**Background**

A company that leases and services guest equipment for hotel chains wants a wheeled reception robot. It greets guests in the lobby, answers questions, shows advertising and leads people to lifts and rooms. The company's own technicians look after it on site, one person at a time.

**Goals**

- Carry a 27 inch portrait monitor (VESA 100) and a 15.6 inch touch monitor (VESA 75), both 24 V. The touch surface lies between 850 and 1,300 mm above the floor.
- Turn its face to a guest, at least 55 degrees to each side, and nod at least 10 degrees up and down.
- Lead at 1 m/s or faster, and work 8 hours on a charge with a third of the time under way.
- Climb, and hold with its power off, a 5 degree ramp. Cross 8 mm door sills at walking pace on a dry floor.
- Stop short of a stair edge on a level floor, even a damp one.
- Let one technician change the battery and reach the power electronics without taking the robot apart.

**Constraints**

- 200 a year, at a middle price.
- At most 600 mm wide, 700 mm deep, 1,650 mm high and 60 kg.
- Stone and tile floors, with friction 0.5 dry and 0.25 damp.
- It must not overturn under a 50 N push at 1.1 m height. If it has arms, guests will lean on them: 250 N down on either hand.
- A stop control that works without software. No cables outside.
- The existing dock presses two sprung contacts against the robot's back, 98 and 122 mm above the floor.
- The maker assembles and tests in its own hall, with a small machine shop and electronics bench. It buys from regional foundries, machinists, sheet metal, extrusion, plastics, rubber, spring, printing, circuit board and finishing firms.

The designer's answer:

## What the lobby asks of the wheels

I size drive and brakes at the 60 kg limit. A 5 degree ramp then pulls with 60 × 9.81 × sin 5° = 51 N. On a damp floor the driven wheels must press down with at least 51/0.25 = 204 N between them. The other hard cases are a 55 N m push (50 N at 1.1 m), 250 N on a hand, and a stair edge met at full speed.

## Main choices

| Question | Chosen | Alternative | Why it loses |
|---|---|---|---|
| Driven wheels | Pair near the middle, castors around | Pair 150 mm ahead of the middle | In a round base of 242 mm inside radius, 165 mm wheels there could reach only 67 mm from the centre line: too narrow a track |
| Wheel mounting | Sprung | Rigid | At the foot of a 5 degree ramp the wheels would hang 7.5 mm in the air |
| Structure | Metal frame, thin covers | Load-bearing shell | A hand load would put 250 N × 40 mm = 10 N m into a 3 mm plastic wall |
| Head turn | Belt beside a hollow shaft | Motor on the axis | It blocks the way for the head's leads |

## Keeping two wheels pressed down

The nose wheel touches 166 mm ahead of the axle and the rear castors 178 mm behind. With the axle over the ramp's foot, the gap is 166 × tan 5° × 178/344 = 7.5 mm, so the travel is 8.5 mm each way.

Each wheel hangs on a block that slides on two 12 mm rods. Two 2.5 N/mm springs, compressed 17.5 mm, give 88 N. With about 38 N of its own weight, a wheel presses 126 N. The pair grips with 126 N dry and 63 N damp. Drooped by 7.5 mm, the pair still has 44 N damp, while the body then leans only 2.4 degrees and asks 25 N.

The wheel stands 52 mm outboard of the rods. Plain bushes 57 mm long, at a friction of 0.2, would hold back 2 × 0.2 × 52/57, over a third of the wheel's load. So I use ball bushes of that length.

Hub motors avoid gears, which whine and resist being pushed by hand. Two at 5 N m rated give 2 × 5/0.0825 = 121 N, and 830 degrees/s gives 1.2 m/s. Spring-applied brakes of 3 N m hold 73 N with the power off.

## Sills, and a base that guests push

A 50 mm castor meeting an 8 mm sill needs 1.08 times its load to climb; a 100 mm wheel needs 0.65. So a 100 mm omni wheel leads. It needs no room to swivel and can stand furthest forward.

At 60 kg the driven wheels leave 337 N on the others. If one pair of castors carries half of that, it asks about 180 N, more than the dry grip. Momentum has to take the castors over: 15 J at 0.7 m/s, against about 1.3 J of lift.

The castors swivel about 2 mm inside the plinth, which spreads the feet as far as its 490 mm diameter allows. The 3.75 kg battery lies low and behind the axle, against the overhang of the screens.

## Screens a standing guest can read

The chest glass runs from 976 to 1,178 mm above the floor. For eyes at 1,600 mm and 600 mm away, the line of sight drops 41 degrees. I lean this screen 31 degrees, which leaves 10 degrees off square. The portrait screen, read from further away, leans 13 degrees.

Both monitors bolt to one bent 2 mm steel carrier, stiffened by two aluminium bars and hung by ten M5 screws from two steel side frames. These stand on a waist plate, two 20 × 40 mm uprights and the deck.

## Arms that will be leaned on

The arms do not move. Two 30 × 2 mm tubes run from arm to arm through both side frames. A palm near the tip of the hand presses about 171 mm ahead of the upper tube, and the tubes are 112 mm apart in that direction. So the lower tube takes about 1.5 times the load: 380 N × 170 mm / 1,155 mm³ = 56 MPa at the frame, far below yield for 6061-T6.

## A head that turns and nods

A stepper turns the head through a 3:1 belt, rated 0.5 N m. A head of 2 kg and 100 mm radius, brought to 60 degrees/s in 0.2 s, needs at most about 0.1 N m. The shaft runs in two 25 × 37 × 7 bearings and passes the leads through a 16 mm bore. Range is 65 degrees each way, with posts that stop a pin at 68.6.

A bus servo in the yoke tilts the head 15 degrees each way. If 2 kg hangs 20 mm off the axis it needs 0.4 N m, against 1 N m rated.

## What the main pieces are made of at 200 a year

| Pieces | Material | Process | What it asks of the shape |
|---|---|---|---|
| Plinth, drum, skirt, torso, display housing | ABS, 3 mm | Vacuum forming, routing | Open shells, draft, rounded edges |
| Arms, head halves, door | ABS | Injection moulding | Draft; thin ribs on rounded roots |
| Collar, screen strip, ear pods and caps, neck shield | PA12 | Laser sintering | Bosses, hooks and ducts in one piece |
| Base plate, ballast; side frames, carrier, brackets | S235; DC01 | Laser, bending | Bend radius equal to thickness |
| Deck, waist and neck plates, yoke, head frame | 5052-H32 | Laser, bending where folded | As above |
| Axle blocks and caps | 6061-T6 | Milling | Few set-ups |
| Pan shaft and housing, posts | 6061-T6 | Turning | Round forms |
| Guide rods | Hardened shaft steel | Turned ends | Ground surface kept |

Large injection moulds have too few parts to pay for them. The arms and head get moulds because they need sockets, webs and bosses inside, which formed sheet cannot give.

Motors, castors, battery, driver, computers, monitors, sensors and bearings are bought.

## Stopping without software

The stop button's two contacts open the motor relay's coil circuit and the supply of brakes and head drives. A capacitor holds the motor relay for 1.5 s so that the motors help to brake. If the wheel driver's firmware fails meanwhile, its motors can overcome the brakes for 1.2 × 1.5 = 1.8 m. Either it must be shown to brake without firmware, or the hold must go: the brakes alone then need 0.59 m on a dry floor.

Sensors in the hands look down at 42 degrees and meet the floor about 950 mm ahead of the nose wheel. On a damp level floor 63 N slows 60 kg at 1.05 m/s², so 1.2 m/s takes 0.69 m, plus the reaction time.

## Leads, building and service

Power rises mainly along one upright, data and control leads along the other, through bushings in 30 mm holes.

The base is built first: plate, ballast, rods, wheel units, battery, plinth, then the deck with its uprights. The drum and skirt drop over the uprights. Then come the screens with their side frames, the arm tubes, neck, torso with arms, and head. The rear service cover closes last.

Behind the door in the drum, two thumb screws free the battery. Two screws free the tray with the power board and wheel driver. The two charging strips sit on this door at the dock's heights.

## Check against the brief

The bumper that I ask for under the weak spots holds up the release, and so do the targets marked open, not shown or not costed.

| Target | Verdict |
|---|---|
| 600 × 700 × 1,650 mm | Met: 516 × 613 × 1,455; the bumper may add up to 84 mm to the width and 87 mm to the depth |
| 60 kg | Estimated 58 kg with the ballast; the leads and the bumper come on top and may take 2 kg together; to be weighed |
| Monitors, touch height | Met: VESA 100 and 75, fed by the 24 V stabiliser; 976 to 1,178 mm |
| Head 55 and 10 degrees | Met: 65 and 15 |
| 1 m/s | Met: 1.2 |
| 8 hours | Calculated 882 Wh × 0.9/88 W = 9.0 h with a new pack; below 89% of its capacity it must be replaced; to be tested |
| 5 degree ramp | Holding met by calculation: 51 N asked; 63 N damp grip, 73 N brakes. Climbing it damp to be tested, since the castors' rolling drag takes part of the 12 N left |
| 8 mm sill | To be tested; needs a run-up |
| Stair edge, level | 0.69 m plus reaction, against 0.95 m; to be tested. Reversing at 0.3 m/s takes 43 mm plus reaction, against 82 mm, but only 36 mm until the castors have swung round: a slower start in reverse must be set |
| 50 N push | Not shown: 60 N m against 55 in the worst pose rests on an estimated centre of mass. It must be found by weighing, and weight moved forward if it lies too far back; then to be tested |
| 250 N on a hand | Tubes met, 56 MPa against a yield of 240; moulded sockets to be tested. Overturning: met, even heeled 1.6 degrees onto the suspension's stop: 250 N × (249 − 112) mm = 34 N m against 569 N × (112 − 12) mm = 57 N m with castors swung inward |
| Stop control, leads, dock, service access | Stop control open until its 1.5 s hold is settled. The rest met: leads all inside; strips 98 and 122 mm up; four door screws, then two for battery or tray |
| Middle price | Not costed; pieces, moulds and bought units must be priced before release |

Weak spots, each with what I do about it or what is still missing:

- The sprung wheels carry a little under half the weight, so a push rocks the robot before it could fall. Pushed backward with its castors swung forward, it heels 8.5 mm in 132 mm, or 3.7 degrees, until the wheels hang on their stops. Without ballast it weighs 55 kg, with the centre of mass about 435 mm up and over the axle, and 540 N × (132 − 28) mm = 56 N m then resists: a centre of mass 2 mm further back would use up what that has over 55 N m. That is the price of the suspension's travel. So a 3 kg steel plate of 160 × 200 × 12 mm is screwed under the base plate, 64 mm up and over the axle: the centre of mass sinks to about 415 mm, and 569 N × (132 − 27) mm = 60 N m then resists. Much more ballast would break the 60 kg limit. A push test must confirm it, since a centre of mass 8 mm further back would use up the gain over 55 N m.
- On a damp downhill ramp little grip is left for braking. A ramp with stairs below it must be closed to the robot on its map. The navigation computer also holds it to 0.3 m/s down every ramp: the 12 N left then stop 60 kg in 0.23 m plus the reaction time, where full speed would take 3.6 m.
- The model has no bumper, so avoiding contact rests on the sensors, and a guard for when they fail is missed. A soft bumper that opens both of the stop button's circuits must be added along the drum's front and along the portrait screen's lower edge, which stands about 90 mm further forward. Its give, its switches and the speed allowed near guests have to be worked out together, since even the dry grip of 126 N takes 0.34 m to stop 60 kg from 1.2 m/s. Then the force of a knock must be measured.

design.py (build123d, millimetres) builds the pieces and their assembly, and ends with product, the parts list, where each made piece names the folder of its shop programs. Its other words: bodies: what moves as one, the first standing still; joins: how the copies of a body hold; joints: a tree, each at 0 in the pose drawn; flexible: thin and springy; stops: copies that meet at the end of a range; couples: gears, screws, belts and cables; rolls: how it runs on the floor; springs: their two ends; cables: drawn only; order: each copy with the way it comes from, and how far; show: about six seconds of the product at work; along: threaded on before the wire is fixed; in_place: wound, tied or threaded where it sits; yearly: how many are made in a year; spec: the ratings, loads, sizes and flows of such a product; drives: what moves each axis. Part 1 of 5:

FILE: design.py
"""Lobby reception robot: two sprung hub motors, two displays, fixed arms and a head that pans and tilts."""

import functools
import math

from build123d import *


# ---------------------------------------------------------------- sizes: skin
WALL = 3  # formed and moulded ABS shells
DRAFT = 0.7  # of the mouldings
SHUT_OFF = 4  # lean of the faces on which a mould's halves shut
ROOT_R = 0.8  # at the roots of moulded ribs, webs and bosses
PRINT_WALL = 2.5  # sintered covers
SEAM = 1
GLUE = 0.1  # bond line

PLINTH_R, PLINTH_Z, PLINTH_OPEN_R = 245, 20, 225
BASE_R, BASE_Z = 258, 62  # the drum's lower edge
DRUM_R = 253  # at the scanner groove
GROOVE_Z, GROOVE_TOP = 251, 279
RING_R, RING_TOP = 254.5, 335
EDGE_R = 5
WAIST_Z, TORSO_Z, TORSO_TOP = 735, 742, 1160
TORSO_BACK = 192  # flat land for the service cover
TORSO_VEE = 2.6  # behind the displays, so that each half leaves its tool

# height, half width, front, back, widest line, fullness of the front and of the back (2 is an ellipse)
SKIRT_ROWS = [
    (RING_TOP + SEAM, RING_R, -RING_R, RING_R, 0, 2, 2),
    (420, 226, -222, 234, 6, 2.05, 2.05),
    (510, 203, -188, 214, 14, 2.15, 2.15),
    (610, 187, -156, 198, 23, 2.3, 2.3),
    (680, 181, -139, 192, 28, 2.4, 2.4),
    (WAIST_Z, 177, -126, 188, 32, 2.5, 2.5),
]
TORSO_ROWS = [
    (TORSO_Z, 177, -126, 188, 32, 2.5, 2.5),
    (800, 179, -135, 200, 32, 3, 2.6),
    (850, 181, -149, 206, 32, 4.2, 2.7),
    (895, 182, -154, 207, 32, 7, 2.7),
    (935, 182, -145, 207, 34, 10, 2.7),
    (1000, 182, -109, 207, 40, 12, 2.7),
    (1060, 182, -73, 201, 45, 11, 2.7),
    (1100, 176, -49, 186, 50, 8, 2.6),
    (1130, 158, -31, 164, 52, 4.5, 2.5),
    (1148, 133, -20, 145, 52, 3.3, 2.4),
    (TORSO_TOP, 110, -13, 128, 52, 2.8, 2.3),
]
TORSO_TAIL = (700, 175.5, -119.5, 179, 32, 2.2, 2.45)  # the loft runs on past the trimmed edge
COLLAR_TOP = 1171
COLLAR_ROWS = [(TORSO_TOP, 110, -13, 128, 52, 2.8, 2.3), (1166, 100, -11, 121, 52, 2.7, 2.3), (COLLAR_TOP, 84, -6, 110, 52, 2.5, 2.2)]
COLLAR_LAND = 0.8  # its rim ends blunt
DISH_Z, DISH_FLAT_R, DISH_R = 1161.5, 36, 90  # under the head: 12 mm stay clear at every pan and tilt

# displays: x across, y up the lower screen from its bottom edge, z out of the glass
SCREEN_AT, SCREEN_LEAN, CHEST_LEAN = (0, -345, 275), 13, 31
KNEE, KNEE_R, KNEE_TURN = 693, 150, CHEST_LEAN - SCREEN_LEAN
GLASS_W, GLASS_T, GLASS_R, GLASS_GAP = 380, 3, 6, 1.4
LOWER_GLASS_H, CHEST_GLASS_H, CHEST_GLASS_FROM = 646, 236, 30
HOUSING_DEEP, HOUSING_DRAFT, HOUSING_R = 40, 15, 7
PORT_X, PORT_Y, PORT_SIZE = 122, 677, (17, 9)  # the code scanner's window; the card reader lies opposite

# arm outlines (y, z), from the shoulder down the front, round the hand and up the back: outer face, flank, root
ARM_X, ARM_Y, ARM_TOE_IN = 235, 30, 4
ARM_DEPTHS = (0, 22, 88)
ARM_OUTLINES = [
    [(36, 1090), (9, 1084), (-8, 1048), (-22, 1000), (-60, 957), (-115, 937), (-153, 924), (-159, 893), (-135, 881), (-90, 881), (-42, 887), (3, 912), (38, 956), (59, 1008), (66, 1052), (60, 1082)],
    [(36, 1111), (-8, 1101), (-29, 1055), (-40, 1006), (-72, 968), (-122, 949), (-169, 936), (-177, 888), (-142, 867), (-90, 866), (-36, 871), (16, 898), (54, 948), (76, 1008), (83, 1062), (76, 1101)],
    [(36, 1137), (-23, 1119), (-45, 1061), (-52, 1011), (-80, 974), (-127, 955), (-179, 941), (-188, 886), (-148, 861), (-92, 860), (-34, 864), (21, 890), (62, 943), (88, 1006), (98, 1067), (90, 1121)],
]
ARM_RIM, ARM_RIM_Z = [(167, -14), (164, -8), (153, 0), (149, 14), (154, 40), (159, 60), (161, 82), (162, 90)], 1105  # seen from above: the rim on the shoulder ends blunt
ARM_SLIT, ARM_SLIT_W = ((54, 1058), (36, 1005), (6, 958)), 6  # dark inlay in the outer face

# head: about its own centre, where the two neck axes cross
NECK_Y, HEAD_Z = 50, 1281
EAR_X, EAR_D, EAR_CAP_D, EAR_HOLE = 131, 100, 76, 80
# x, half height, front, back, widest line, fullness
HEAD_HALF = [(0, 103, -102, 108, 0, 2.8, 2.5), (50, 101, -98, 105, 0, 2.8, 2.5), (85, 93, -89, 96, 0, 2.7, 2.45), (109, 79, -76, 81, 0, 2.45, 2.3), (123, 64, -63, 65, 0, 2.15, 2.1), (EAR_X, 52, -52, 52, 0, 2, 2)]
HEAD_ROWS = [(-x, *rest) for x, *rest in HEAD_HALF[:0:-1]] + HEAD_HALF
HEAD_WALL, HEAD_SEAM = 3, 0.4
VISOR_SIZE, VISOR_FULL, VISOR_RISE, VISOR_T, VISOR_LAP = (108, 80), 2.9, 0, 1.5, 6  # half width and half height
REBATE_R = 0.3  # in the corner behind the visor's edge
EYE_X, EYE_RISE, EYE_D, EYE_BORE = 49, 16, 58, 48
CREST_W, CREST_TOP, CREST_ARCH, CREST_FRONT, CREST_BOW, CREST_R = 152, 174, 330, -65, 180, 12
CREST_BACK, CREST_BLEND = ((-2, CREST_TOP - 1), (78, 72)), 16  # its sloping back, (y, z)
CREST_ROOT, CREST_DRAFT = 104, 1.2
CREST_WINDOW = (132, 58, 6)  # width, height, rim above it

# ---------------------------------------------------------------- sizes: chassis
CLEAR = {3: 3.4, 4: 4.5, 5: 5.5, 6: 6.6, 8: 8.2}  # clearance holes; a hole at a thread's own size is tapped, unless a stud is clinched into it
TAP_DRILL = {3: 2.5, 4: 3.3, 5: 4.2, 6: 5}
CLINCH, CLINCH_STANDOFF = {4: 5.4, 5: 6.4}, 4.2  # holes for self-clinching nuts, and standoffs M3
PILOT = {2.2: 1.7, 2.9: 2.3, 4.2: 3.3}  # for tapping screws
LIMITER_HOLE, LIMITER_T = {3: 6, 4: 7, 5: 8}, 1  # flanged sleeves, which take a screw's squeeze past a plastic wall
WASHER, ROD_WASHER = (6.4, 18, 1.6), (6.4, 17, 3)  # M6: ISO 7093, and DIN 7349 to bridge a rod's seat
PLATE_Z, PLATE_T, PLATE_R = 70, 6, 242
PLATE_TOP = PLATE_Z + PLATE_T
BALLAST, BALLAST_PITCH = (160, 200, 12), (120, 100)  # 3 kg under the base plate, against a push
LUG_R, LUG_W, RIM_TURNS = 253.5, 24, (38, 70, 110, 142, 218, 250, 290, 322)  # lugs of the plate back the drum's lower edge
DECK_Z, DECK_T, DECK_BACK = 218, 8, 186
DECK_TOP = DECK_Z + DECK_T
WHEEL_D, WHEEL_W, WHEEL_X = 165, 48, 184  # 6.5 inch hub motor
AXLE_Y, AXLE_Z, AXLE_D, AXLE_FLATS, AXLE_END = -20, WHEEL_D / 2, 16, 14, 114  # under the centre of mass
BRAKE_D, BRAKE_T, WHEEL_BAY = 70, 12, (146, WHEEL_D + 11)  # the motor's own brake; the plate's cut-out, from and wide
TRAVEL = 8.5  # of the suspension, each way; the foot of a 5 degree ramp takes 7.5
BLOCK_X, BLOCK_L, BLOCK_W, BLOCK_H = 132, 120, 28, 59
BLOCK_Z = AXLE_Z + AXLE_FLATS / 2
BLOCK_TOP = BLOCK_Z + BLOCK_H
CAP_L, CAP_H, CAP_GAP, CAP_SCREW_Y = 44, 27, 0.5, 15
ROD_Y, ROD_D, POST_D, POST_L = 45, 12, 16, DECK_Z - PLATE_TOP
ROD_SEAT, ROD_SPIGOT, ROD_SPIGOT_L, ROD_WAY = 10, 9.97, 5, 13  # reamed holes in plate and deck locate the rods
E_CLIP, E_CLIP_SLOT = (10, 20, 1.2), 1.3  # DIN 6799: groove, outside, thickness
BLIND_THREAD, BLIND_DRILL = 14, 19  # depths of blind tapped holes
BUFFER_D, BUFFER_T, BALL_BUSH, BUSH_SEAT = 26, 5, (21, 57), 21.05  # LM12LUU
SEAT_D, SEAT_T, SEAT_SPIGOT, SEAT_TOP = 28, 4, 20, DECK_Z - 4
SPRING_TOP = SEAT_TOP - SEAT_T
SPRING_D, SPRING_WIRE, SPRING_COILS, SPRING_FITTED, SPRING_FREE = 26, 2.2, 7, SPRING_TOP - BLOCK_TOP, 79  # 2.5 N/mm, 44 N as fitted: with its own weight a wheel presses 126 N
CASTOR_R, CASTOR_TURNS = 191, (135, 45, -135, -45)  # from the front; they swivel just inside the plinth
CASTOR_D, CASTOR_W, CASTOR_TRAIL, CASTOR_PLATE, CASTOR_HOLES = 50, 20, 23, 60, 48
NOSE_Y, NOSE_D, NOSE_W, NOSE_SLEEVE, NOSE_SLOT = -186, 100, 37, (8.1, 12, 48), (43, 98)  # an omni wheel needs no room to swivel: it stands furthest forward, and mounts a sill first
NOSE_BRACKET, NOSE_BRACKET_T, NOSE_FOOT_SCREW = (44, 28, 26), 3, (12, -19)  # width, foot, leg
ROLLER_D, ROLLER_L, ROLLER_COUNT = 18, 22, 8  # in each of its two rows
BATTERY, BATTERY_Y = (160, 160, 80), 120  # 7 x 7 cells 21700, far back against the overhang of the screens
TRAY_T, TRAY_W, TRAY_LIP, PAD = 1.5, 130, 12, (120, 30, 4)
BATTERY_Z = PLATE_TOP + TRAY_T + PAD[2]
STRAP_SCREW_X, STRAP_Y = 98, 112  # its feet clear the castors' screws
BATTERY_BACK, PACK_SOCKET, PACK_FUSE, PACK_X, PACK_RISE = BATTERY_Y + BATTERY[1] / 2, (16, 6, 8), (24, 6, 10), 45, 60  # on the pack's end face, just inside the door
KEEPER, KEEPER_T, KEEPER_SCREW = (110, 26, 24), 2, (35, 14)  # width, foot, leg
DRIVER, DRIVER_Y, DRIVER_HOLES, CASE_FOOT = (150, 96, 31), 134, (140, 60), 3
DRIVER_TOP, DRIVER_PAD_Y = DECK_TOP + PAD[2] + DRIVER[2], 105
BOARD_TRAY_W, BOARD_TRAY_T, BOARD_TRAY_LOW, BOARD_TRAY_ROOF, BOARD_TRAY_SCREW_X = 170, 2, 164, 92, 78
BOARD_T, STANDOFF_H, SPACER_H = 1.6, 10, 50
POWER_BOARD, POWER_BOARD_Z, POWER_CORNERS, POWER_PROP_X = (140, 90), 210, (130, 80), 23
SENSOR, SENSOR_HOLES, SENSOR_OPTICS, SENSOR_PLUG, SENSOR_LEAD_WAY = (26, 12, 3), 19, (10, 8, 4), (7.5, 3.5, 8), 9.5  # floor and drop sensors
FLOOR_SENSOR_R, FLOOR_SENSOR_TURNS = 214, (25, -25, 155, -155)  # they look straight down, ahead of every wheel
SONAR_D, SONAR_L, SONAR_Z, SONAR_TURNS = 16, 20, 42, (15, -15, 58, -58)
LIDAR_Y, LIDAR_BASE, LIDAR_HOLES, LIDAR_D = -170, (56, 56, 20), 43, 52
LIDAR_PLATE, LIDAR_PLATE_T, LIDAR_PLATE_HOLES = (100, 60), 3, 84
COMPUTER, COMPUTER_Y, COMPUTER_HOLES = (120, 90, 38), 138, (132, 60)
STABILISER, STABILISER_AT, STABILISER_HOLES = (74, 74, 32), (125, 122), (86, 50)
RING_POST_AT, RING_POST_D, RING_POST_NECK = (120, -135), 20, 12  # behind the scanner's field
TAB, TAB_T, TAB_LEAN, TAB_COUNT = (16, 26, 14), 2, 24, 12  # width, root, tongue
DOOR, DOOR_Z, DOOR_WALL, DOOR_WINDOW, DOOR_HOLES, NUT_STRIP = (224, 198), 173, 2.5, (184, 186), (208, 130), (14, 146, 4)
DOCK_Y, DOCK, DOCK_DRAFT = 262, (96, 176), 15  # the flat on the door
CONTACT, CONTACT_HOLES, CONTACT_RISES, TERMINAL_T, TERMINAL_L = (70, 10, 5), 50, (-75, -51), 0.75, 15
SWITCH_AT, SOCKET_AT, DOCK_SONARS = (18, -19), (-20, -19), ((-20, 17), (20, 17))
DOOR_LOOP = -65  # the door's leads hang down to here

# ---------------------------------------------------------------- sizes: frame and displays
UPRIGHT_X, UPRIGHT_L, PROFILE, SLOT_W, SLOT_LIP, PORT_D = 66, WAIST_Z - DECK_TOP, 20, 6.2, 1.8, 4.2  # 20 x 40, slot 6
CROSS, CROSS_T, CROSS_HEIGHTS, CROSS_PITCH = (152, 80), 3, (390, 610), 56
BUNDLE_D, BAND_T, BAND_SCREW, BAND_RISE = 12, 1.2, 14, 29  # P-clips on the cross plates carry the leads in the mast
CABLE_X, CABLE_Y, WAY_D, SMALL_WAY_D = 28, NECK_Y + PROFILE - BAND_T - BUNDLE_D / 2, 30, 16
WAIST_T = 5
WAIST_TOP = WAIST_Z + WAIST_T
FRAME_X, FRAME_T, FLANGE_W, FLANGE_SCREW_X = 50, 2, 27, 66
FRAME_FOOT, FRAME_HEAD, FRAME_BACK = (-70, 150), (-15, 140), (830, 1040)  # where its flanges run
FRAME_LOWER, FRAME_CHEST, HANG_LOWER, HANG_CHEST = (400, 635), (60, 170), (414, 554, 621), (74, 156)  # along the two screens: flanges, and their screws
FRAME_NOSE = ((-95, 785), (-136, 785), (-190, 652))  # its edge passes out of the torso and runs down between skirt and screen
FOOT_SCREWS_Y, HEAD_SCREWS_Y, BACK_SCREWS_Z, COVER_SCREW_X, SHELL_SCREW_X = (-50, 130), (5, 120), (845, 935, 1025), 61, 74
FRAME_LIGHTENING = ((75, 890, 70), (-35, 860, 70), (40, 800, 60), (-48, 1005, 44), (120, 797, 50), (100, 985, 50), (65, 1052, 44))
MAIN_BOARD, MAIN_BOARD_AT, MAIN_HOLES = (146, 102), (75, 890), (136, 92)  # both boards face the bay behind the service cover
NECK_BOARD, NECK_BOARD_AT, NECK_HOLES = (96, 70), (100, 985), (86, 60)
TORSO_FRONT_OPEN, TORSO_BACK_OPEN = (86, 775, 1095), (47, 825, 1045)  # half width, from, to
BRACKET_X, BRACKET_W, BRACKET_T, BRACKET_LEAN, BRACKET_RISE, BRACKET_FOOT = 105, 20, 3, 12.5, 12, 13  # holds the front of a torso half
COVER, COVER_T, COVER_Z = (136, 250), 2, 935
COVER_LOOP_Y, COVER_LOOP_Z, FAN_LOOP_Z = 170, 760, 840  # the cover's leads hang in loops, so that it comes off far enough to unplug them
STOP_RISE, SPEAKER_RISE, FAN_RISE, PAIR_X, SPEAKER_HOLES, FAN_HOLES = 72, 0, -68, 23, 33, 32
SPEAKER_DEEP, RELEASE_AT, RELEASE_D, RELEASE_DEEP = 28, (-35, STOP_RISE), 16, 26
CARRIER_W, CARRIER_T, CARRIER_FROM, CARRIER_TO = 200, 2, 250, 215
CARRIER_Z = WALL - HOUSING_DEEP  # its back lies on the housing's floor
RAIL, RAIL_EDGE, RAIL_FROM, RAIL_L, RAIL_SCREWS_Y = (25, 15), 7.5, 255, 385, (275, 375)  # flat bars that stiffen the carrier
LOWER_PANEL, LOWER_BOX, LOWER_VESA = (360, 620, 14), (116, 280), 100  # 27 inch, VESA 100
CHEST_PANEL, CHEST_BOX, CHEST_VESA = (358, 214, 9), (100, 130), 75  # 15.6 inch, VESA 75
LOWER_MID, CHEST_MID = LOWER_GLASS_H / 2, CHEST_GLASS_FROM + CHEST_GLASS_H / 2
STRIP_BOSS, SCREEN_CABLE_Y, SCREEN_CABLE_D, MODULE_HOLES, MODULE_Z = (80, 658), 600, 40, 34, -9
STRIP_FOOT_X, STRIP_FOOT_GAP, MODULE_HOLE = 165, 0.5, 2.5
ARM_SCREWS, ARM_BOSS_D, INSERT, ARM_WASHER = ((26, 1052), (-8, 970), (-60, 912)), 11, (5.6, 8), (4.3, 12, 1)
ARM_TUBES, TUBE_D, TUBE_WALL, TUBE_L = ((12, 1010), (-100, 910)), 30, 2, 436  # from arm to arm through both side frames: they carry what leans or lifts on an arm
TUBE_SEAT, TUBE_WAY, TUBE_PIN, TUBE_PIN_X = TUBE_D + 0.3, TUBE_D + 3, (5, 40), 55
ARM_SOCKET_X, ARM_SOCKET_WALL, ARM_RIB_X, ARM_RIB_T, ARM_RIB_TURNS = 190, 1.3, 195, 1.1, (-15, -22, -35, -70, -90)  # where sockets and ribs end; the cross ribs, from the shoulder down
DROP_AT, DROP_DIP, DROP_WINDOW_D, DROP_WAY = (213, -146, 896), 42, 10, (-72, 938)  # in the hands: the beams meet the floor 950 ahead of the nose wheel
DROP_BRACKET, DROP_BRACKET_T, DROP_RISE, DROP_FOOT_SCREW, DROP_BOSS_D = (28, 19, 15), 2, 7, (8, -14), 6.5  # width, foot, leg
ANTENNA, ANTENNA_AT = (90, 15, 0.3), (0, 930)  # inside the torso's flat flanks, clear of the steel frames

# ---------------------------------------------------------------- sizes: neck and head
NECK_PLATE_Z, NECK_PLATE_T = 1102, 4
NECK_PLATE_TOP = NECK_PLATE_Z + NECK_PLATE_T
BEARING = (25, 37, 7)  # 6805
PAN_SEAT = BEARING[1] - 0.01  # N7
PAN_HOUSING_H, PAN_HOUSING_D, PAN_PILOT, PAN_FLANGE, PAN_FLANGE_T, PAN_SCREW_R = 40, 46, 42, 64, 8, 27
PAN_FOOT = NECK_PLATE_TOP - PAN_HOUSING_H
SHAFT_D, SHAFT_BORE, SHAFT_SCREW_R, SHAFT_TOP, SHAFT_TAIL = 44, 16, 16, 1206, 5
YOKE_SEAT, SHAFT_PILOT, SHAFT_PILOT_L, DOWEL, DOWEL_DEEP = 22, 21.95, 3, (4, 10), 6
JOURNAL = BEARING[0] - 0.02  # g6: it slides through the inner rings, and retaining compound holds them
CLIP_SLOT, CLIP_FLOAT = 1.3, 0.2  # DIN 471, 25 x 1.2
SPACER_D, SPACER_T, PULLEY_L, PULLEY_HUB = 28.8, 3, 16, 7
PULLEY_Z = NECK_PLATE_TOP + SPACER_T
BELT_PITCH, BELT_W, BELT_TEETH, BIG_TEETH, SMALL_TEETH, BELT_CENTRES = 2, 6, 100, 60, 20, 58.6  # GT2
STEPPER_SLIDE = 3
FLAG_Z, FLAG_D, FLAG_FROM, FLAG_L, FLAG_TIGHT = 1135, 8, 9, 35, 0.03
STOP_POST_D, STOP_POST_R, STOP_POST_TURN, HOME_R, HOME_HOLES = 14, 39, 85, 51, 22  # the flag pin meets a post at 68.6 degrees
COLLAR_HOLE, COLLAR_SCREW_AT, COLLAR_SEAT = 47, (72, 42), NECK_PLATE_TOP + SPACER_H
MIC_Y, MIC_XS, MIC_SCREW_X, MIC_Z, MIC_BOARD = 14, (-52.5, -17.5, 17.5, 52.5), 43, 1153, (116, 14)  # in front of the neck
MIC_PORT, GASKET_D, GASKET_BORE, GASKET_T, GASKET_ROOM = 3, 9, 3.5, 2, 1.4
PAN_RANGE, TILT_RANGE = 65, 15
HEAD_SHEET = 3
YOKE_T, YOKE_W, YOKE_SERVO_X, YOKE_TOP = 4, 44, 58, 26
SERVO, SERVO_AXIS, SERVO_DOWN, SERVO_UP, SERVO_EARS, SERVO_EAR_T, SERVO_HOLES = (40.4, 20), 10.1, 26.7, 10, 54.5, 2.5, (49.5, 10)
CHEEK_X, CHEEK_W, CHEEK_LOW, BRIDGE_Z, HEAD_WAY_D = 76, 60, -28, 55, 20
WEB_FROM, WEB_T, GUSSET_T = 13, 2.6, 1.2
WEB_X = CHEEK_X + HEAD_SHEET
PIVOT_D, PIVOT_L, PIVOT_HOLE, PIVOT_BUSH, PIVOT_FLOAT = 5, 8, 4.1, (7, 5, 11), 1.5  # the servo locates the head sideways, and the pin floats in its bush
BUSH_T, BUSH_TIGHT = 1, 0.04
YOKE_PIVOT_X = CHEEK_X - PIVOT_FLOAT - BUSH_T
HORN_HOLES, SHELL_SCREWS = 10, (44, 40)
CAMERA_Z, CAMERA_HOLES, CAMERA_SPACER = 127, 32, 6
MAST_W, MAST_TOP, MAST_LIP, DEPTH_CAMERA, DEPTH_DIP, DEPTH_RISE, DEPTH_HOLES = 44, 151, 17, (80, 14, 12), 30, 9, 30  # it looks down over the screens
NECK_SLOT, NECK_SLOT_R, SLOT_WALL, SLOT_FOOT, SLOT_TOP = (47, 124), 5, 2.2, -105, -76  # at full tilt its ends stay 13 from the shaft
SHIELD_R, SHIELD_W, SHIELD_SWEEP, SHIELD_GAP, SHIELD_BORE, SHIELD_SCREW_X = 96.5, 66, 57, 1.5, SHAFT_D + 1, 28
EYE_L, EYE_ROOM, EYE_LENS_T, EYE_PLUG_Y = 12, (52, 7), 2, 8

# ---------------------------------------------------------------- sizes: units as sold
# main switch
ROCKER_HOLE = 23  # hole in the panel
ROCKER_BEZEL = 26  # bezel's diameter
ROCKER_LIP = 2.2  # bezel's height above the panel
ROCKER_PANEL_MIN = 0.8  # thinnest panel
ROCKER_PANEL_MAX = 2.5  # thickest panel
ROCKER_DEPTH = 17  # body behind the panel's front, without terminals
ROCKER_BALL = 19.2  # rocker's diameter
ROCKER_TIP = 10  # rocker's tilt to either side
ROCKER_TABS = [(0, -3.5), (0, 3.5)]  # terminals' places
ROCKER_TAB = 6.3  # terminals' width
ROCKER_TAB_T = 0.8  # terminals' thickness
ROCKER_TAB_L = 8  # terminals' length

# charging socket
SOCKET_PIN = 2.45  # centre pin
SOCKET_MOUTH = 6.3  # opening for the plug
SOCKET_FLANGE = 13.8  # flange diameter
SOCKET_FLANGE_H = 2  # flange height
SOCKET_NECK = 12  # major diameter of the neck's thread
SOCKET_FLATS = 11  # across the neck's two flats
SOCKET_LEN = 14  # neck length behind the panel's front
SOCKET_DEEP = 10  # depth that the plug enters
SOCKET_PANEL = 2  # panel thickness as drawn
SOCKET_NUT = 14  # nut, across flats
SOCKET_NUT_H = 4.3  # nut height
SOCKET_TAGS = [[0, 0], [0, -4], [0, 4]]  # solder tags, as [x, y]: centre pin, sleeve, switch
SOCKET_TAG = [2.2, 0.4, 4.5]  # tag: width, thickness, length

# pan motor, NEMA 17
NEMA_S = 42.3  # side of the square flange
NEMA_L = 40  # body length behind the flange's face
NEMA_P = 31  # pitch of the four screw holes
NEMA_HOLE = 3  # screw hole: thread's diameter (NEMA 8 to 17, tapped) or through hole (23, 34)
NEMA_DEEP = 4.5  # depth of the screw hole
NEMA_PILOT = 22  # centring boss's diameter
NEMA_PH = 2  # centring boss's height
NEMA_D = 5  # shaft diameter
NEMA_SL = 24  # shaft's length from the flange's face
NEMA_FLAT = 4.5  # from the flat, or the keyway's floor, to the shaft's far side; equal to D if round
NEMA_CUT = 5  # width of the flat or keyway
NEMA_CL = 15  # length of the flat or keyway from the shaft's end
NEMA_FRONT = 8  # front end cap's thickness
NEMA_REAR = 9  # rear end cap's thickness
NEMA_CH = 4.5  # chamfer of the four corners
NEMA_HEAD = 0  # room cut in the corners for screw heads, radius; 0 if the holes are tapped
NEMA_WIRE = 1.2  # lead's outer diameter

# circlip, DIN 471
CLIP_T = 1.2  # ring thickness
CLIP_LUG = 4.4  # height of the lugs, across the ring
CLIP_B = 3  # ring's width opposite the gap
CLIP_HOLE = 2  # plier holes
CLIP_WIDE = 4  # width of a lug, along the ring
CLIP_GROOVE = 23.9  # groove diameter
CLIP_GAP = 4.2  # gap between the lugs, fitted

# plugs on the two larger boards: (x, y) from the board's middle
SIDE_SENSORS = ("drop", "inner sonar", "front floor", "outer sonar", "rear floor", "door sonar")
SENSORS = [f"left {name}" for name in SIDE_SENSORS] + [f"right {name}" for name in SIDE_SENSORS[::-1]]
POWER_PLUGS = {"battery": (-48, 37), "switch": (-8, 37), "motors": (44, 37), "dock": (-62, 20), "socket": (-62, 5), "stabiliser": (-6, 4), "stop": (64, 26), "neck": (62, 10), "quick stop": (64, -4),
               "link": (64, -16), "release": (-64, -7), "left brake": (-64, -17), "right brake": (-64, -27), **{name: (9.5 * (k - 5.5), -39) for k, name in enumerate(SENSORS)}}
NECK_PLUGS = {"supply": (-28, -28), "link": (-6, -29), "fans": (24, -29), "stepper": (-28, 29), "eyes": (-8, 29), "servo": (10, 29), "home": (28, 29)}
MAIN_SOCKET_PITCH, MAIN_SOCKET = 22, (15, 14, 8)
BEND = 3.5  # of a cable, in diameters

UP = (Align.CENTER, Align.CENTER, Align.MIN)
DOWN = (Align.CENTER, Align.CENTER, Align.MAX)
SIDES = (1, -1)
SCREEN = Location(SCREEN_AT, (90 - SCREEN_LEAN, 0, 0))
CHEST = Location((0, KNEE, 0), (-KNEE_TURN, 0, 0))  # within SCREEN
HEAD = Pos(0, NECK_Y, HEAD_Z)
CREST_LEAN = Location((0, CREST_FRONT, CREST_ROOT), (-CREST_DRAFT, 0, 0)) * Pos(0, -CREST_FRONT, -CREST_ROOT)
ACROSS = Plane((0, 0, 0), (0, 0, -1), (1, 0, 0))  # the head's rows run from ear to ear
ARM_FACE = Plane(Location((ARM_X, ARM_Y, 0), (0, 0, -ARM_TOE_IN)) * Plane.YZ.location * Pos(-ARM_Y, 0))


# ---------------------------------------------------------------- smooth bodies
def sin(degrees):
    return math.sin(math.radians(degrees))


def cos(degrees):
    return math.cos(math.radians(degrees))


def tan(degrees):
    return math.tan(math.radians(degrees))


def oval(half, front, back, mid, full_front, full_back, count=48):
    """Points round a full-bodied oval."""
    points = []
    for k in range(count):
        c, s = cos(360 * k / count), sin(360 * k / count)
        full, deep = (full_back, back - mid) if s > 0 else (full_front, mid - front)
        r = (abs(c) ** full + abs(s) ** full) ** (-1 / full)
        points.append(Vector(half * r * c, mid + deep * r * s))
    return points


def loop(points):
    return Wire([Edge.make_spline(list(points), periodic=True, parameters=list(range(len(points) + 1)))])


def even(rows, count, shift=0):
    """Rows at even steps, on curves that pass through the given ones and never overshoot them."""
    steps = [math.hypot(b[0] - a[0], b[1] - a[1]) for a, b in zip(rows, rows[1:])]
    rates = [[(v - u) / h for u, v in zip(a, b)] for a, b, h in zip(rows, rows[1:], steps)]
    slopes = [rates[0], *([2 * p * q / (p + q) if p * q > 0 else 0 for p, q in zip(a, b)] for a, b in zip(rates, rates[1:])), rates[-1]]
    out = []
    for i in range(count):
        s, k = min(max(i + shift, 0), count - 1) * sum(steps) / (count - 1), 0
        while k < len(steps) - 1 and s > steps[k]:
            s, k = s - steps[k], k + 1
        t, h = s / steps[k], steps[k]
        out.append([(1 + 2 * t) * (1 - t) ** 2 * a + t * (1 - t) ** 2 * h * p + t * t * (3 - 2 * t) * b + t * t * (t - 1) * h * q
                    for a, b, p, q in zip(rows[k], rows[k + 1], slopes[k], slopes[k + 1])])
    return out


def skin(rows, wall=0, past=(0, 0), count=17, at=Plane.XY, vee=0):
    """A loft through rows, drawn in by wall square to its face; past runs it on straight beyond its two ends; vee sweeps its front back."""
    def rings(shift):
        return [[p + Vector(0, abs(p.X) * tan(vee) * (rest[3] - p.Y) / (rest[3] - rest[1]) if p.Y < rest[3] else 0, z) for p in oval(*rest)] for z, *rest in even(rows, count, shift)]
    inner, ends = [], []
    for ring, below, above in zip(rings(0), rings(-0.05), rings(0.05)):
        rises = [b - a for a, b in zip(below, above)]
        inner.append([p - (ring[(i + 1) % len(ring)] - ring[i - 1]).cross(rises[i]).normalized() * wall for i, p in enumerate(ring)])
        ends.append(rises)
    low, high = [[p + rise * ((z - p.Z) / rise.Z) for p, rise in zip(inner[k], ends[k])] for k, z in ((0, rows[0][0] - past[0]), (-1, rows[-1][0] + past[1]))]
    return Solid.make_loft([at * loop(ring) for ring in (low, *inner[past[0] <= 0:count - (past[1] <= 0)], high)])


def spot(body, start, way):
    """Where a line from start meets a body, with z along the outward normal there."""
    point, normal = min(body.find_intersection_points(Axis(start, way)), key=lambda hit: (hit[0] - Vector(start)).length)
    return Plane(point, x_dir=Vector(0, 0, 1).cross(normal), z_dir=normal).location


@functools.cache
def plinth_body(wall=0, past=0):
    with BuildPart() as body:
        with Locations((0, 0, PLINTH_Z - past)):
            Cone(PLINTH_R - wall + past * tan(3), PLINTH_R - wall - (PLATE_Z - wall - PLINTH_Z) * tan(3), PLATE_Z - wall - PLINTH_Z + past, align=UP)
        fillet(body.edges().group_by(Axis.Z)[-1], EDGE_R + 1 - wall)
    return body.part


@functools.cache
def base_cover_body(wall=0, past=0):
    taper = (BASE_R - DRUM_R) / (GROOVE_TOP - BASE_Z)
    with BuildPart() as body:
        with Locations((0, 0, BASE_Z - past)):
            Cone(BASE_R - wall + past * taper, DRUM_R - wall + wall * taper, GROOVE_TOP - wall - BASE_Z + past, align=UP)
        with BuildSketch(Plane.YZ) as groove:  # the scanner looks out over the front half
            Polygon((-300, GROOVE_Z - wall), (wall, GROOVE_Z - wall), (wall + 5, 300 - wall), (-300, 300 - wall), align=None)
            fillet(groove.vertices().group_by(Axis.Y)[0].sort_by(Axis.X)[-1], EDGE_R + wall)
        extrude(amount=300, both=True, mode=Mode.SUBTRACT)
        fillet(body.edges().filter_by(lambda e: abs(e.center().Z - GROOVE_TOP + wall) < 0.01 and e.geom_type == GeomType.LINE), EDGE_R + 3 - wall)
        drum = body.faces().filter_by(GeomType.CONE)[0]
        fillet([e for e in drum.edges() if e.bounding_box().min.Z > GROOVE_Z - 10], EDGE_R + 1 - wall)
    return body.part


@functools.cache
def base_ring_body(wall=0, past=0):
    taper = (RING_R - DRUM_R) / (RING_TOP - GROOVE_TOP)
    with BuildPart() as body:
        with Locations((0, 0, GROOVE_TOP + wall)):
            Cone(DRUM_R - wall + wall * taper, RING_R - wall + past * taper, RING_TOP - GROOVE_TOP - wall + past, align=UP)
        fillet(body.edges().group_by(Axis.Z)[0], EDGE_R + 1 - wall)
    return body.part


@functools.cache
def skirt_body(wall=0, past=0):
    with BuildPart() as body:
        add(skin(SKIRT_ROWS, wall, (past, -wall), 11))
        fillet(body.edges().group_by(Axis.Z)[-1], EDGE_R + 1 - wall)
    return body.part


@functools.cache
def torso_body(wall=0, past=0):
    with BuildPart() as body:
        add(skin([TORSO_TAIL, *TORSO_ROWS, *COLLAR_ROWS[1:]], wall, (0, -wall), 33, vee=TORSO_VEE))
        split(bisect_by=Plane.XY.offset(TORSO_Z - 3 * past), keep=Keep.TOP)
        split(bisect_by=Plane.XY.offset(TORSO_TOP + past), keep=Keep.BOTTOM)
        split(bisect_by=Plane.XZ.offset(wall - TORSO_BACK), keep=Keep.TOP)
    return body.part


@functools.cache
def housing_body(wall=0, past=0):
    """Two shallow trays and the knee between them; past runs the walls on in front of the glass."""
    blend = KNEE_R * tan(KNEE_TURN / 2)
    top, short = CHEST_GLASS_FROM + CHEST_GLASS_H, 50
    with BuildPart() as end:
        for z in (past, wall - HOUSING_DEEP):
            rim = GLASS_GAP + (WALL - wall) / cos(HOUSING_DRAFT) + z * tan(HOUSING_DRAFT)
            with BuildSketch(Plane.XY.offset(z)):
                with Locations((0, short)):
                    RectangleRounded(GLASS_W + 2 * rim, 2 * short + 2 * rim, GLASS_R + GLASS_GAP + WALL - wall)
        loft(ruled=True)
        fillet(end.edges().group_by(Axis.Z)[0], HOUSING_R - wall)
        split(bisect_by=Plane.XZ.offset(-short), keep=Keep.TOP)
    section = Pos(0, -short) * end.faces().sort_by(Axis.Y)[-1]
    with BuildPart() as body:
        add(end.part)
        extrude(Pos(0, short) * section, KNEE - blend - short, dir=(0, 1, 0))
        revolve(Pos(0, KNEE - blend) * section, Axis((0, KNEE - blend, -KNEE_R), (-1, 0, 0)), KNEE_TURN)
        add(CHEST * Pos(0, blend) * Solid.extrude(section, (0, top - short - blend, 0)))
        add(CHEST * Pos(0, top) * end.part.mirror(Plane.XZ))
    return body.part


@functools.cache
def arm_body(wall=0):
    face, flank, root = [[Vector(*p) for p in outline] for outline in ARM_OUTLINES]
    shoulder = [a + (b - a) * 0.55 for a, b in zip(face, flank)]
    inside = [a + (b - a) * 0.5 for a, b in zip(flank, root)]
    depths = (wall, ARM_DEPTHS[1] / 3 + wall / 2, ARM_DEPTHS[1], sum(ARM_DEPTHS) / 2, ARM_DEPTHS[2] + wall)
    rings = []
    for ring, depth in zip((face, shoulder, flank, inside, root), depths):
        inward = [Vector(0, 0, 1).cross(ring[(i + 1) % len(ring)] - ring[i - 1]).normalized() for i in range(len(ring))]
        rings.append(ARM_FACE.offset(-depth) * loop([p + n * wall for p, n in zip(ring, inward)]))
    return Solid.make_loft(rings)


@functools.cache
def head_body(wall=0):
    x, lean = EAR_X - wall, 120 * tan(DRAFT)
    with BuildPart() as body:
        add(skin(HEAD_ROWS, wall, (1 - wall, 1 - wall), 23, ACROSS))
        with BuildSketch(Plane.XZ):  # the flats under the ears
            Polygon((x, 0), (x - lean, 120), (lean - x, 120), (-x, 0), (lean - x, -120), (x - lean, -120), align=None)
        extrude(amount=150, both=True, mode=Mode.INTERSECT)
    return body.part


def crest_drum(r):
    return Location((0, CREST_FRONT + CREST_BOW, 0), (0, 0, 90)) * Solid.make_cylinder(r, 250)


def crest_body(wall=0):
    axle, floor = CREST_TOP - CREST_ARCH, 62 - wall
    (top_y, top_z), (foot_y, foot_z) = CREST_BACK
    half = lambda z: CREST_W / 2 - wall - (z - CREST_ROOT) * tan(CREST_DRAFT)
    with BuildPart() as body:
        with BuildSketch(Plane.YZ, mode=Mode.PRIVATE) as side:
            Polygon((-90, 30), (foot_y - 1.3 * wall, 30), (foot_y - 1.3 * wall, foot_z), (top_y - 0.5 * wall, top_z - wall), (-90, CREST_TOP - wall), align=None)
            fillet(side.vertices().sort_by_distance((top_y, top_z))[0], 40 - wall)
        revolve(side.sketch.rotate(Axis((0, 0, axle), (0, 1, 0)), -30), Axis((0, 0, axle), (0, 1, 0)), 60)
        with BuildSketch(Plane.XZ):
            Polygon((half(floor), floor), (half(200), 200), (-half(200), 200), (-half(floor), floor), align=None)
        extrude(amount=150, both=True, mode=Mode.INTERSECT)
        fillet(body.edges().filter_by(lambda e: abs(abs(e.center().X) - half(e.center().Z)) < 0.01 and e.center().Z > 63 and e.center().Y > -89), CREST_R - wall)
        add(CREST_LEAN * crest_drum(CREST_BOW - wall), mode=Mode.INTERSECT)
        fillet(body.edges().filter_by(lambda e: e.bounding_box().max.Y < CREST_FRONT + 22 and e.center().Z > 63), wall / 2 if wall else 2.5)
    return body.part


def crest_blend(wall=0):
    """The cove that runs round the crest's foot and fades out toward the back."""
    half, bow, reach = CREST_W / 2 - wall, CREST_BOW - wall, CREST_BLEND + wall
    bowed = lambda x: CREST_FRONT + CREST_BOW - math.sqrt(bow ** 2 - x * x)
    side = [(x, bowed(x), math.degrees(math.asin(x / bow))) for x in (20, 40, half - 20, half - 9, half - 3)]
    side += [(half - 0.9, bowed(half) + 0.6, 57), *[(half, bowed(half) + run, 90) for run in (3, 9, 20, 36, 52, 68, 82)], (half - 16, 42, 135), (30, 44, 180)]
    rows = []
    for x, y, turn in [(0, bowed(0), 0), *side, *[(-x, y, -turn) for x, y, turn in side[::-1]]]:
        out = Vector(sin(turn), -cos(turn))
        foot, toe = [spot(head_body(wall), Vector(x, y, 200) + out * run, (0, 0, -1)).position for run in (0, 0.75 * reach)]
        sunk = (out + Vector(0, 0, 1)) * (0.45 + max(0, y - 10) ** 2 / 130)
        rows.append([toe * (1 - t) ** 2 + foot * (2 * t * (1 - t)) + (foot + Vector(0, 0, reach)) * t * t - sunk for t in (0, 0.25, 0.5, 0.75, 1)])
    rings = [loop(ring) for ring in zip(*rows)]
    floor, roof = [loop([Vector(0.7 * row[k].X, 0.5 * row[k].Y, z) for row in rows]) for k, z in ((0, 55), (-1, 120))]
    walls = [*Shell.make_loft(rings).faces(), *Shell.make_loft([floor, rings[0]]).faces(), *Shell.make_loft([rings[-1], roof]).faces()]
    return Solid(Shell([*walls, Face(floor), Face(roof)]))


def visor_outline(grow=0):
    half, high = VISOR_SIZE[0] + grow, VISOR_SIZE[1] + grow
    return Plane.XZ * Face(loop(oval(half, VISOR_RISE - high, VISOR_RISE + high, VISOR_RISE, VISOR_FULL, VISOR_FULL, 32)))


def crest_window_outline(grow=0):
    """Flat, with arched upper and lower edges."""
    wide, high, rim = CREST_WINDOW
    top = CREST_TOP - rim - CREST_ARCH
    with BuildSketch() as window:
        with Locations((0, top)):
            Circle(CREST_ARCH + grow)
        with Locations((0, top - high)):
            Circle(CREST_ARCH - grow, mode=Mode.SUBTRACT)
        Rectangle(wide + 2 * grow, 200, align=(Align.CENTER, Align.MIN), mode=Mode.INTERSECT)
        fillet(window.vertices(), 9 + grow)
    return window.sketch


# ---------------------------------------------------------------- patterns
def grid(wide, high, x=0, y=0):
    return [(x + i * wide / 2, y + j * high / 2) for i in SIDES for j in SIDES]


def circle_of(r, turns, x=0, y=0):
    return [(x + r * cos(a), y + r * sin(a)) for a in turns]


def in_plan(places, points):
    return [tuple((place * Pos(p)).position)[:2] for place in places for p in points]


def holes(d, points):
    """Discs for round holes, as a sketch of their own, apart from the one that is being drawn."""
    with BuildSketch(mode=Mode.PRIVATE) as pattern:
        with Locations(*points):
            Circle(d / 2)
    return pattern.sketch


def rounded(wide, high, r):
    with BuildSketch(mode=Mode.PRIVATE) as outline:
        if 2 * r < min(wide, high):
            RectangleRounded(wide, high, r)
        else:
            SlotOverall(wide, high)
    return outline.sketch


def disc(d):
    return holes(d, [(0, 0)])


def waist_oval(inset, count=48):
    _, half, front, back, *rest = SKIRT_ROWS[-1]
    return oval(half - inset, front + inset, back - inset, *rest, count)


def along_screen(place, y):
    """(y, z) in the robot of the side frame's edge behind a point of the carrier."""
    p = (place * Pos(0, y, CARRIER_Z - 2 * FRAME_T)).position
    return p.Y, p.Z


CASTORS = circle_of(CASTOR_R, [turn - 90 for turn in CASTOR_TURNS])
CASTOR_SEATS = [Location((x, y, PLATE_Z), (0, 0, turn)) for (x, y), turn in zip(CASTORS, CASTOR_TURNS)]
CASTOR_SCREWS = in_plan(CASTOR_SEATS, grid(CASTOR_HOLES, CASTOR_HOLES))
NOSE_STANDS = [Plane((s * (NOSE_SLEEVE[2] / 2 + 2 * NOSE_BRACKET_T), NOSE_Y, PLATE_Z), (0, -s, 0), (0, 0, -1)).location for s in SIDES]
NOSE_FOOT_HOLES = [(s * NOSE_FOOT_SCREW[0], NOSE_FOOT_SCREW[1]) for s in SIDES]
NOSE_SCREWS = in_plan(NOSE_STANDS, NOSE_FOOT_HOLES)
RODS = grid(2 * BLOCK_X, 2 * ROD_Y, 0, AXLE_Y)
POSTS = [(s * x, y) for s in SIDES for x, y in ((188, 110), (74, -166))]
PLINTH_SCREWS = circle_of(232, RIM_TURNS)
BALLAST_SCREWS = grid(*BALLAST_PITCH, 0, AXLE_Y)
SENSOR_SCREWS = [(s * SENSOR_HOLES / 2, 0) for s in SIDES]
FLOOR_SENSORS = [Rot(0, 0, turn) * Location((0, -FLOOR_SENSOR_R, PLATE_Z), (180, 0, 0)) for turn in FLOOR_SENSOR_TURNS]
DROP_STANDS = [Plane((s * DROP_AT[0], *DROP_AT[1:]), (0, s * sin(DROP_DIP), -s * cos(DROP_DIP)), (-s, 0, 0)).location for s in SIDES]
DROP_FOOT_HOLES = [(s * DROP_FOOT_SCREW[0], DROP_FOOT_SCREW[1]) for s in SIDES]
SONAR_WAYS = [(s * x, y) for x, y in ((62, -136), (178, -122)) for s in SIDES]
TRAY_SCREWS = [(s * 40, BATTERY_Y) for s in SIDES]
STRAP_SCREWS = [(s * STRAP_SCREW_X, STRAP_Y) for s in SIDES]
KEEPER_Y = BATTERY_BACK + 2 * KEEPER_T
KEEPER_HOLES = [(s * KEEPER_SCREW[0], KEEPER_SCREW[1]) for s in SIDES]
KEEPER_SCREWS = [(x, KEEPER_Y + y) for x, y in KEEPER_HOLES]
BOARD_TRAY_SCREWS = [(s * BOARD_TRAY_SCREW_X, DECK_Z + DECK_T / 2) for s in SIDES]
DECK_EDGE_HOLES = [Location((x, DECK_BACK, z - DECK_Z), (-90, 0, 0)) for x, z in BOARD_TRAY_SCREWS]
DRIVER_STUDS = grid(*DRIVER_HOLES, 0, DRIVER_Y)
POWER_HOLES = grid(*POWER_CORNERS) + [(s * POWER_PROP_X, 3) for s in SIDES]
POWER_SCREWS = [(x, y + POWER_BOARD_Z) for x, y in POWER_HOLES]
UPRIGHT_SCREWS = grid(2 * UPRIGHT_X, PROFILE, 0, NECK_Y)
CABLE_WAYS = [(s * CABLE_X, CABLE_Y) for s in SIDES]
BAND_SCREWS = [(s * (CABLE_X + BAND_SCREW), BAND_RISE) for s in SIDES]
BASE_SPACERS = [(s * x, y) for x, y in ((200, 45), (140, 168)) for s in SIDES]
RING_POSTS = [(s * RING_POST_AT[0], RING_POST_AT[1]) for s in SIDES]
AIR_WAYS = [(s * 70, -80) for s in SIDES]
LIDAR_SCREWS = grid(LIDAR_HOLES, LIDAR_HOLES, 0, LIDAR_Y)
LIDAR_PLATE_SCREWS = [(s * LIDAR_PLATE_HOLES / 2, LIDAR_Y) for s in SIDES]
COMPUTER_SCREWS = grid(*COMPUTER_HOLES, 0, COMPUTER_Y)
STABILISER_SCREWS = grid(*STABILISER_HOLES, *STABILISER_AT)
SKIRT_SCREWS = [(p.X, p.Y) for p in waist_oval(19, 6)]
FOOT_SCREWS = [(s * FLANGE_SCREW_X, y) for s in SIDES for y in FOOT_SCREWS_Y]
NECK_PLATE_SCREWS = [(s * FLANGE_SCREW_X, y) for s in SIDES for y in HEAD_SCREWS_Y]
PAN_SCREWS = circle_of(PAN_SCREW_R, (45, 135, 225, 315))
SHAFT_SCREWS = circle_of(SHAFT_SCREW_R, (45, 135, 225, 315))
STOP_POSTS = circle_of(STOP_POST_R, (STOP_POST_TURN - 90, -STOP_POST_TURN - 90))
COLLAR_SPACERS = [(s * COLLAR_SCREW_AT[0], COLLAR_SCREW_AT[1] - NECK_Y) for s in SIDES]
STEPPER_SCREWS = grid(NEMA_P, NEMA_P, 0, BELT_CENTRES)
NECK_WAYS = [(-s * 34, -44) for s in SIDES]
HOME_SCREWS = [(s * HOME_HOLES / 2, -HOME_R) for s in SIDES]
LOWER_SCREWS = grid(LOWER_VESA, LOWER_VESA, 0, LOWER_MID)
CHEST_SCREWS = grid(CHEST_VESA, CHEST_VESA, 0, CHEST_MID)
STRIP_SCREWS = [(s * STRIP_BOSS[0], STRIP_BOSS[1]) for s in SIDES]
RAIL_SCREWS = [(s * FLANGE_SCREW_X, y) for s in SIDES for y in RAIL_SCREWS_Y]
MODULE_SCREWS = [(x + s * MODULE_HOLES / 2, PORT_Y) for x in (PORT_X, -PORT_X) for s in SIDES]
SPEAKER_STUDS = [p for s in SIDES for p in grid(SPEAKER_HOLES, SPEAKER_HOLES, s * PAIR_X, SPEAKER_RISE)]
FAN_STUDS = [p for s in SIDES for p in grid(FAN_HOLES, FAN_HOLES, s * PAIR_X, FAN_RISE)]
COVER_SCREWS = [(s * COVER_SCREW_X, z - COVER_Z) for s in SIDES for z in BACK_SCREWS_Z[::2]]
CONTACT_SCREWS = [(s * CONTACT_HOLES / 2, rise) for rise in CONTACT_RISES for s in SIDES]
SERVO_SCREWS = grid(*SERVO_HOLES, SERVO_AXIS - SERVO[0] / 2)
SHIELD_SCREWS = [(s * SHIELD_SCREW_X, 0) for s in SIDES]
DEPTH_SCREWS = [(s * DEPTH_HOLES / 2, 0) for s in SIDES]

DOCK_FACE = Plane((0, DOCK_Y, DOOR_Z), (-1, 0, 0), (0, 1, 0))
TRAY_FACE = Plane((0, DECK_BACK, 0), (-1, 0, 0), (0, 1, 0))
COVER_FACE = Plane((0, TORSO_BACK, COVER_Z), (-1, 0, 0), (0, 1, 0))
SERVO_FACE = Plane((YOKE_SERVO_X, 0, 0), (0, 0, 1), (1, 0, 0))
CAMERA_FACE = Plane((0, -CHEEK_W / 2 - 2 * HEAD_SHEET, CAMERA_Z), (1, 0, 0), (0, -1, 0))

@functools.cache
def sonar_spots():
    return [spot(plinth_body(), (400 * sin(a), -400 * cos(a), SONAR_Z), (-sin(a), cos(a), 0)) for a in SONAR_TURNS]


def drum(grow=0):
    """The base cover's cone, as the door sees it."""
    taper = (BASE_R - DRUM_R) / (GROOVE_TOP - BASE_Z)
    return DOCK_FACE.location.inverse() * Solid.make_cone(BASE_R + BASE_Z * taper + grow, DRUM_R + grow, GROOVE_TOP)


@functools.cache
def door_spots():
    """Square to the door's curved face, two on each side."""
    middles = [spot(DOCK_FACE.location * drum(DOOR_WALL), (s * DOOR_HOLES[0] / 2, 300, DOOR_Z), (0, -1, 0)) for s in SIDES]
    return middles, [middle * Pos(0, s * DOOR_HOLES[1] / 2) for middle in middles for s in SIDES]


def drop_fold():
    return (-DROP_BRACKET[0] / 2, 0), (DROP_BRACKET[0] / 2, 0), 90


def drop_spots():
    """On the brackets' legs, z along the beam."""
    return [stand * fold_frames(*drop_fold(), DROP_BRACKET_T)[2] * Location((DROP_BRACKET[0] / 2, DROP_RISE, 0), (180, 0, 0)) for stand in DROP_STANDS]


def mast_folds():
    high = MAST_TOP - BRIDGE_Z - HEAD_SHEET
    return ((MAST_W / 2, -CHEEK_W / 2), (-MAST_W / 2, -CHEEK_W / 2), 90), ((0, high), (MAST_W, high), -DEPTH_DIP)


def bracket_fold():
    return (-BRACKET_W / 2, 0), (BRACKET_W / 2, 0), 90 - BRACKET_LEAN


@functools.cache
def bracket_spots():
    """For each torso half: where its bracket stands on the waist plate, and where the screw passes the bracket's leg, z inward."""
    screw = fold_frames(*bracket_fold(), BRACKET_T)[2] * Pos(BRACKET_W / 2, BRACKET_RISE)
    stands = []
    for s in SIDES:
        wall = Plane(spot(torso_body(WALL, 5), (s * BRACKET_X, -300, WAIST_TOP + screw.position.Z), (0, 1, 0))).offset(-0.3)
        stands.append(Location((wall.origin.X, wall.origin.Y, WAIST_TOP), (0, 0, math.degrees(math.atan2(-wall.z_dir.X, wall.z_dir.Y)))) * Pos(0, -screw.position.Y))
    return stands, [stand * screw for stand in stands]


def bracket_screws():
    return [tuple((stand * Pos(0, -BRACKET_FOOT)).position)[:2] for stand in bracket_spots()[0]]


@functools.cache
def arm_spots(side):
    """On the inside of the torso's wall, z outward."""
    return [Plane(spot(torso_body(WALL, 5), (side * 300, y, z), (-side, 0, 0)).position, z_dir=(side, 0, 0)).location for y, z in ARM_SCREWS]


@functools.cache
def antenna_spots():
    """On the inside of the torso's wall, z inward."""
    return [Plane(spot(torso_body(WALL, 5), (s * 300, *ANTENNA_AT), (-s, 0, 0)).position, (0, 1, 0), (-s, 0, 0)).location * Pos(0, 0, GLUE) for s in SIDES]


@functools.cache
def eye_spots():
    return [spot(head_body(), (s * EYE_X, -200, EYE_RISE), (0, 1, 0)) * Pos(0, 0, -0.4) for s in SIDES]


# ---------------------------------------------------------------- folded sheet
def fold_frames(a, b, angle, t):
    """For a fold on the edge a to b, outward on its left, inner radius t: the edge's frame, the bend's axis and the leg's frame."""
    edge = Location((*a, 0), (0, 0, math.degrees(math.atan2(b[1] - a[1], b[0] - a[0]))))
    lift = 2 * t if angle > 0 else -t
    return edge, Axis((0, 0, lift), (math.copysign(1, angle), 0, 0)), edge * Pos(0, 0, lift) * Rot(angle, 0, 0) * Pos(0, 0, -lift)


def folded(t, web, folds=(), at=Location()):
    """A web with folds (a, b, angle, leg, the leg's own folds); a leg is drawn with x along its fold from a."""
    with BuildPart(mode=Mode.PRIVATE) as sheet:
        extrude(web, t, dir=(0, 0, 1))
        for a, b, angle, leg, *more in folds:
            edge, axis, place = fold_frames(a, b, angle, t)
            section = Face(Wire.make_polygon([(0, 0, 0), (math.dist(a, b), 0, 0), (math.dist(a, b), 0, t), (0, 0, t)]))
            add(edge * Solid.revolve(section, abs(angle), axis))
            add(folded(t, leg, more, place))
    return sheet.part.transform_shape(Matrix(at.wrapped.Transformation()))


def leg(long, high, *drilled, r=4):
    """A flange with round outer corners; drilled: (d, points) for each size of hole."""
    with BuildSketch(mode=Mode.PRIVATE) as flange:
        Rectangle(long, high, align=(Align.MIN, Align.MIN))
        if r:
            fillet(flange.vertices().group_by(Axis.Y)[-1], r)
        for d, points in drilled:
            add(holes(d, points), mode=Mode.SUBTRACT)
    return flange.sketch


# ---------------------------------------------------------------- formed shells
def plinth_opening():
    with BuildSketch(mode=Mode.PRIVATE) as opening:
        Circle(PLINTH_OPEN_R)
        with Locations(*[(s * WHEEL_X, AXLE_Y) for s in SIDES]):  # notches for the wheels
            RectangleRounded(WHEEL_W + 8, WHEEL_BAY[1], 14)
        with Locations((0, NOSE_Y)):
            RectangleRounded(*NOSE_SLOT, 6)
    return opening.sketch


def make_plinth():
    with BuildPart() as plinth:
        add(plinth_body())
        add(plinth_body(WALL, 5), mode=Mode.SUBTRACT)
        with BuildSketch(Plane.XY.offset(PLATE_Z)) as cuts:
            add(plinth_opening())
            add(holes(CLEAR[4], PLINTH_SCREWS))
        extrude(cuts.sketch, -2 * WALL, mode=Mode.SUBTRACT)
        with Locations(*sonar_spots()):  # for the ultrasonic sensors
            Cylinder(SONAR_D / 2, 4 * WALL, mode=Mode.SUBTRACT)
    return plinth.part


def frame_opening():
    with BuildSketch(mode=Mode.PRIVATE) as opening:
        with Locations((0, NECK_Y + 4)):
            RectangleRounded(2 * UPRIGHT_X + 40, 64, 12)
    return opening.sketch


def lidar_opening():
    return holes(LIDAR_D + 6, [(0, LIDAR_Y)])


def door_opening():
    return rounded(*DOOR_WINDOW, 10)


def make_base_cover():
    with BuildPart() as cover:
        add(base_cover_body())
        add(base_cover_body(WALL, 5), mode=Mode.SUBTRACT)
        with BuildSketch(Plane.XY.offset(GROOVE_TOP)) as cuts:
            add([frame_opening(), lidar_opening(), holes(CLEAR[6], BASE_SPACERS), holes(RING_POST_NECK + 0.5, RING_POSTS)])
        extrude(cuts.sketch, GROOVE_Z - GROOVE_TOP - 2 * WALL, mode=Mode.SUBTRACT)
        extrude(DOCK_FACE * door_opening(), -40, mode=Mode.SUBTRACT)
        with Locations(*door_spots()[1]):
            Cylinder(CLEAR[4] / 2, 6 * WALL, mode=Mode.SUBTRACT)
    return cover.part


def make_base_ring():
    with BuildPart() as ring:
        add(base_ring_body())
        add(base_ring_body(WALL, 5), mode=Mode.SUBTRACT)
        with BuildSketch(Plane.XY.offset(GROOVE_TOP)) as cuts:
            add([frame_opening(), holes(CLEAR[6], BASE_SPACERS + RING_POSTS)])
        extrude(cuts.sketch, 2 * WALL, mode=Mode.SUBTRACT)
    return ring.part


def skirt_opening():
    with BuildSketch(mode=Mode.PRIVATE) as opening:
        with Locations((0, NECK_Y)):
            RectangleRounded(2 * UPRIGHT_X + 50, 110, 20)
    return opening.sketch


def make_skirt():
    with BuildPart() as skirt:
        add(skirt_body())
        add(skirt_body(WALL, 5), mode=Mode.SUBTRACT)
        with BuildSketch(Plane.XY.offset(WAIST_Z)) as cuts:
            add([skirt_opening(), holes(CLEAR[4], SKIRT_SCREWS), holes(CLEAR[6], FOOT_SCREWS + bracket_screws())])  # the larger ones clear screw tips
        extrude(cuts.sketch, -2 * WALL, mode=Mode.SUBTRACT)
    return skirt.part


def torso_opening(half, low, high):
    with BuildSketch(mode=Mode.PRIVATE) as opening:
        with Locations((0, (low + high) / 2)):
            RectangleRounded(2 * half, high - low, 10)
    return opening.sketch


def shell_screws(side):
    return [(side * x, z) for x, zs in ((SHELL_SCREW_X, BACK_SCREWS_Z), (COVER_SCREW_X, BACK_SCREWS_Z[::2])) for z in zs]


@functools.cache
def make_right_torso():
    """The halves part on the middle plane, behind the screens and down the back."""
    with BuildPart() as half:
        add(torso_body())
        add(torso_body(WALL, 5), mode=Mode.SUBTRACT)
        split(bisect_by=Plane.YZ.offset(-SEAM / 2), keep=Keep.BOTTOM)
        extrude(Plane.XZ * torso_opening(*TORSO_FRONT_OPEN), 200, mode=Mode.SUBTRACT)
        with BuildSketch(Plane.XZ.offset(-TORSO_BACK - 1)) as back:
            add([torso_opening(*TORSO_BACK_OPEN), holes(CLEAR[4], shell_screws(-1))])
        extrude(back.sketch, 3 * WALL, mode=Mode.SUBTRACT)
        with Locations(bracket_spots()[1][1]):
            Cylinder(CLEAR[4] / 2, 4 * WALL, mode=Mode.SUBTRACT)
        with BuildSketch(Plane.YZ.offset(-ARM_X)) as flank:  # under the arm, which its tubes locate
            add([holes(CLEAR[5], ARM_SCREWS), holes(TUBE_WAY, ARM_TUBES), holes(SENSOR_LEAD_WAY, [DROP_WAY])])
        extrude(flank.sketch, ARM_DEPTHS[2], mode=Mode.SUBTRACT)
    return half.part


def make_left_torso():
    return mirror(make_right_torso(), Plane.YZ)
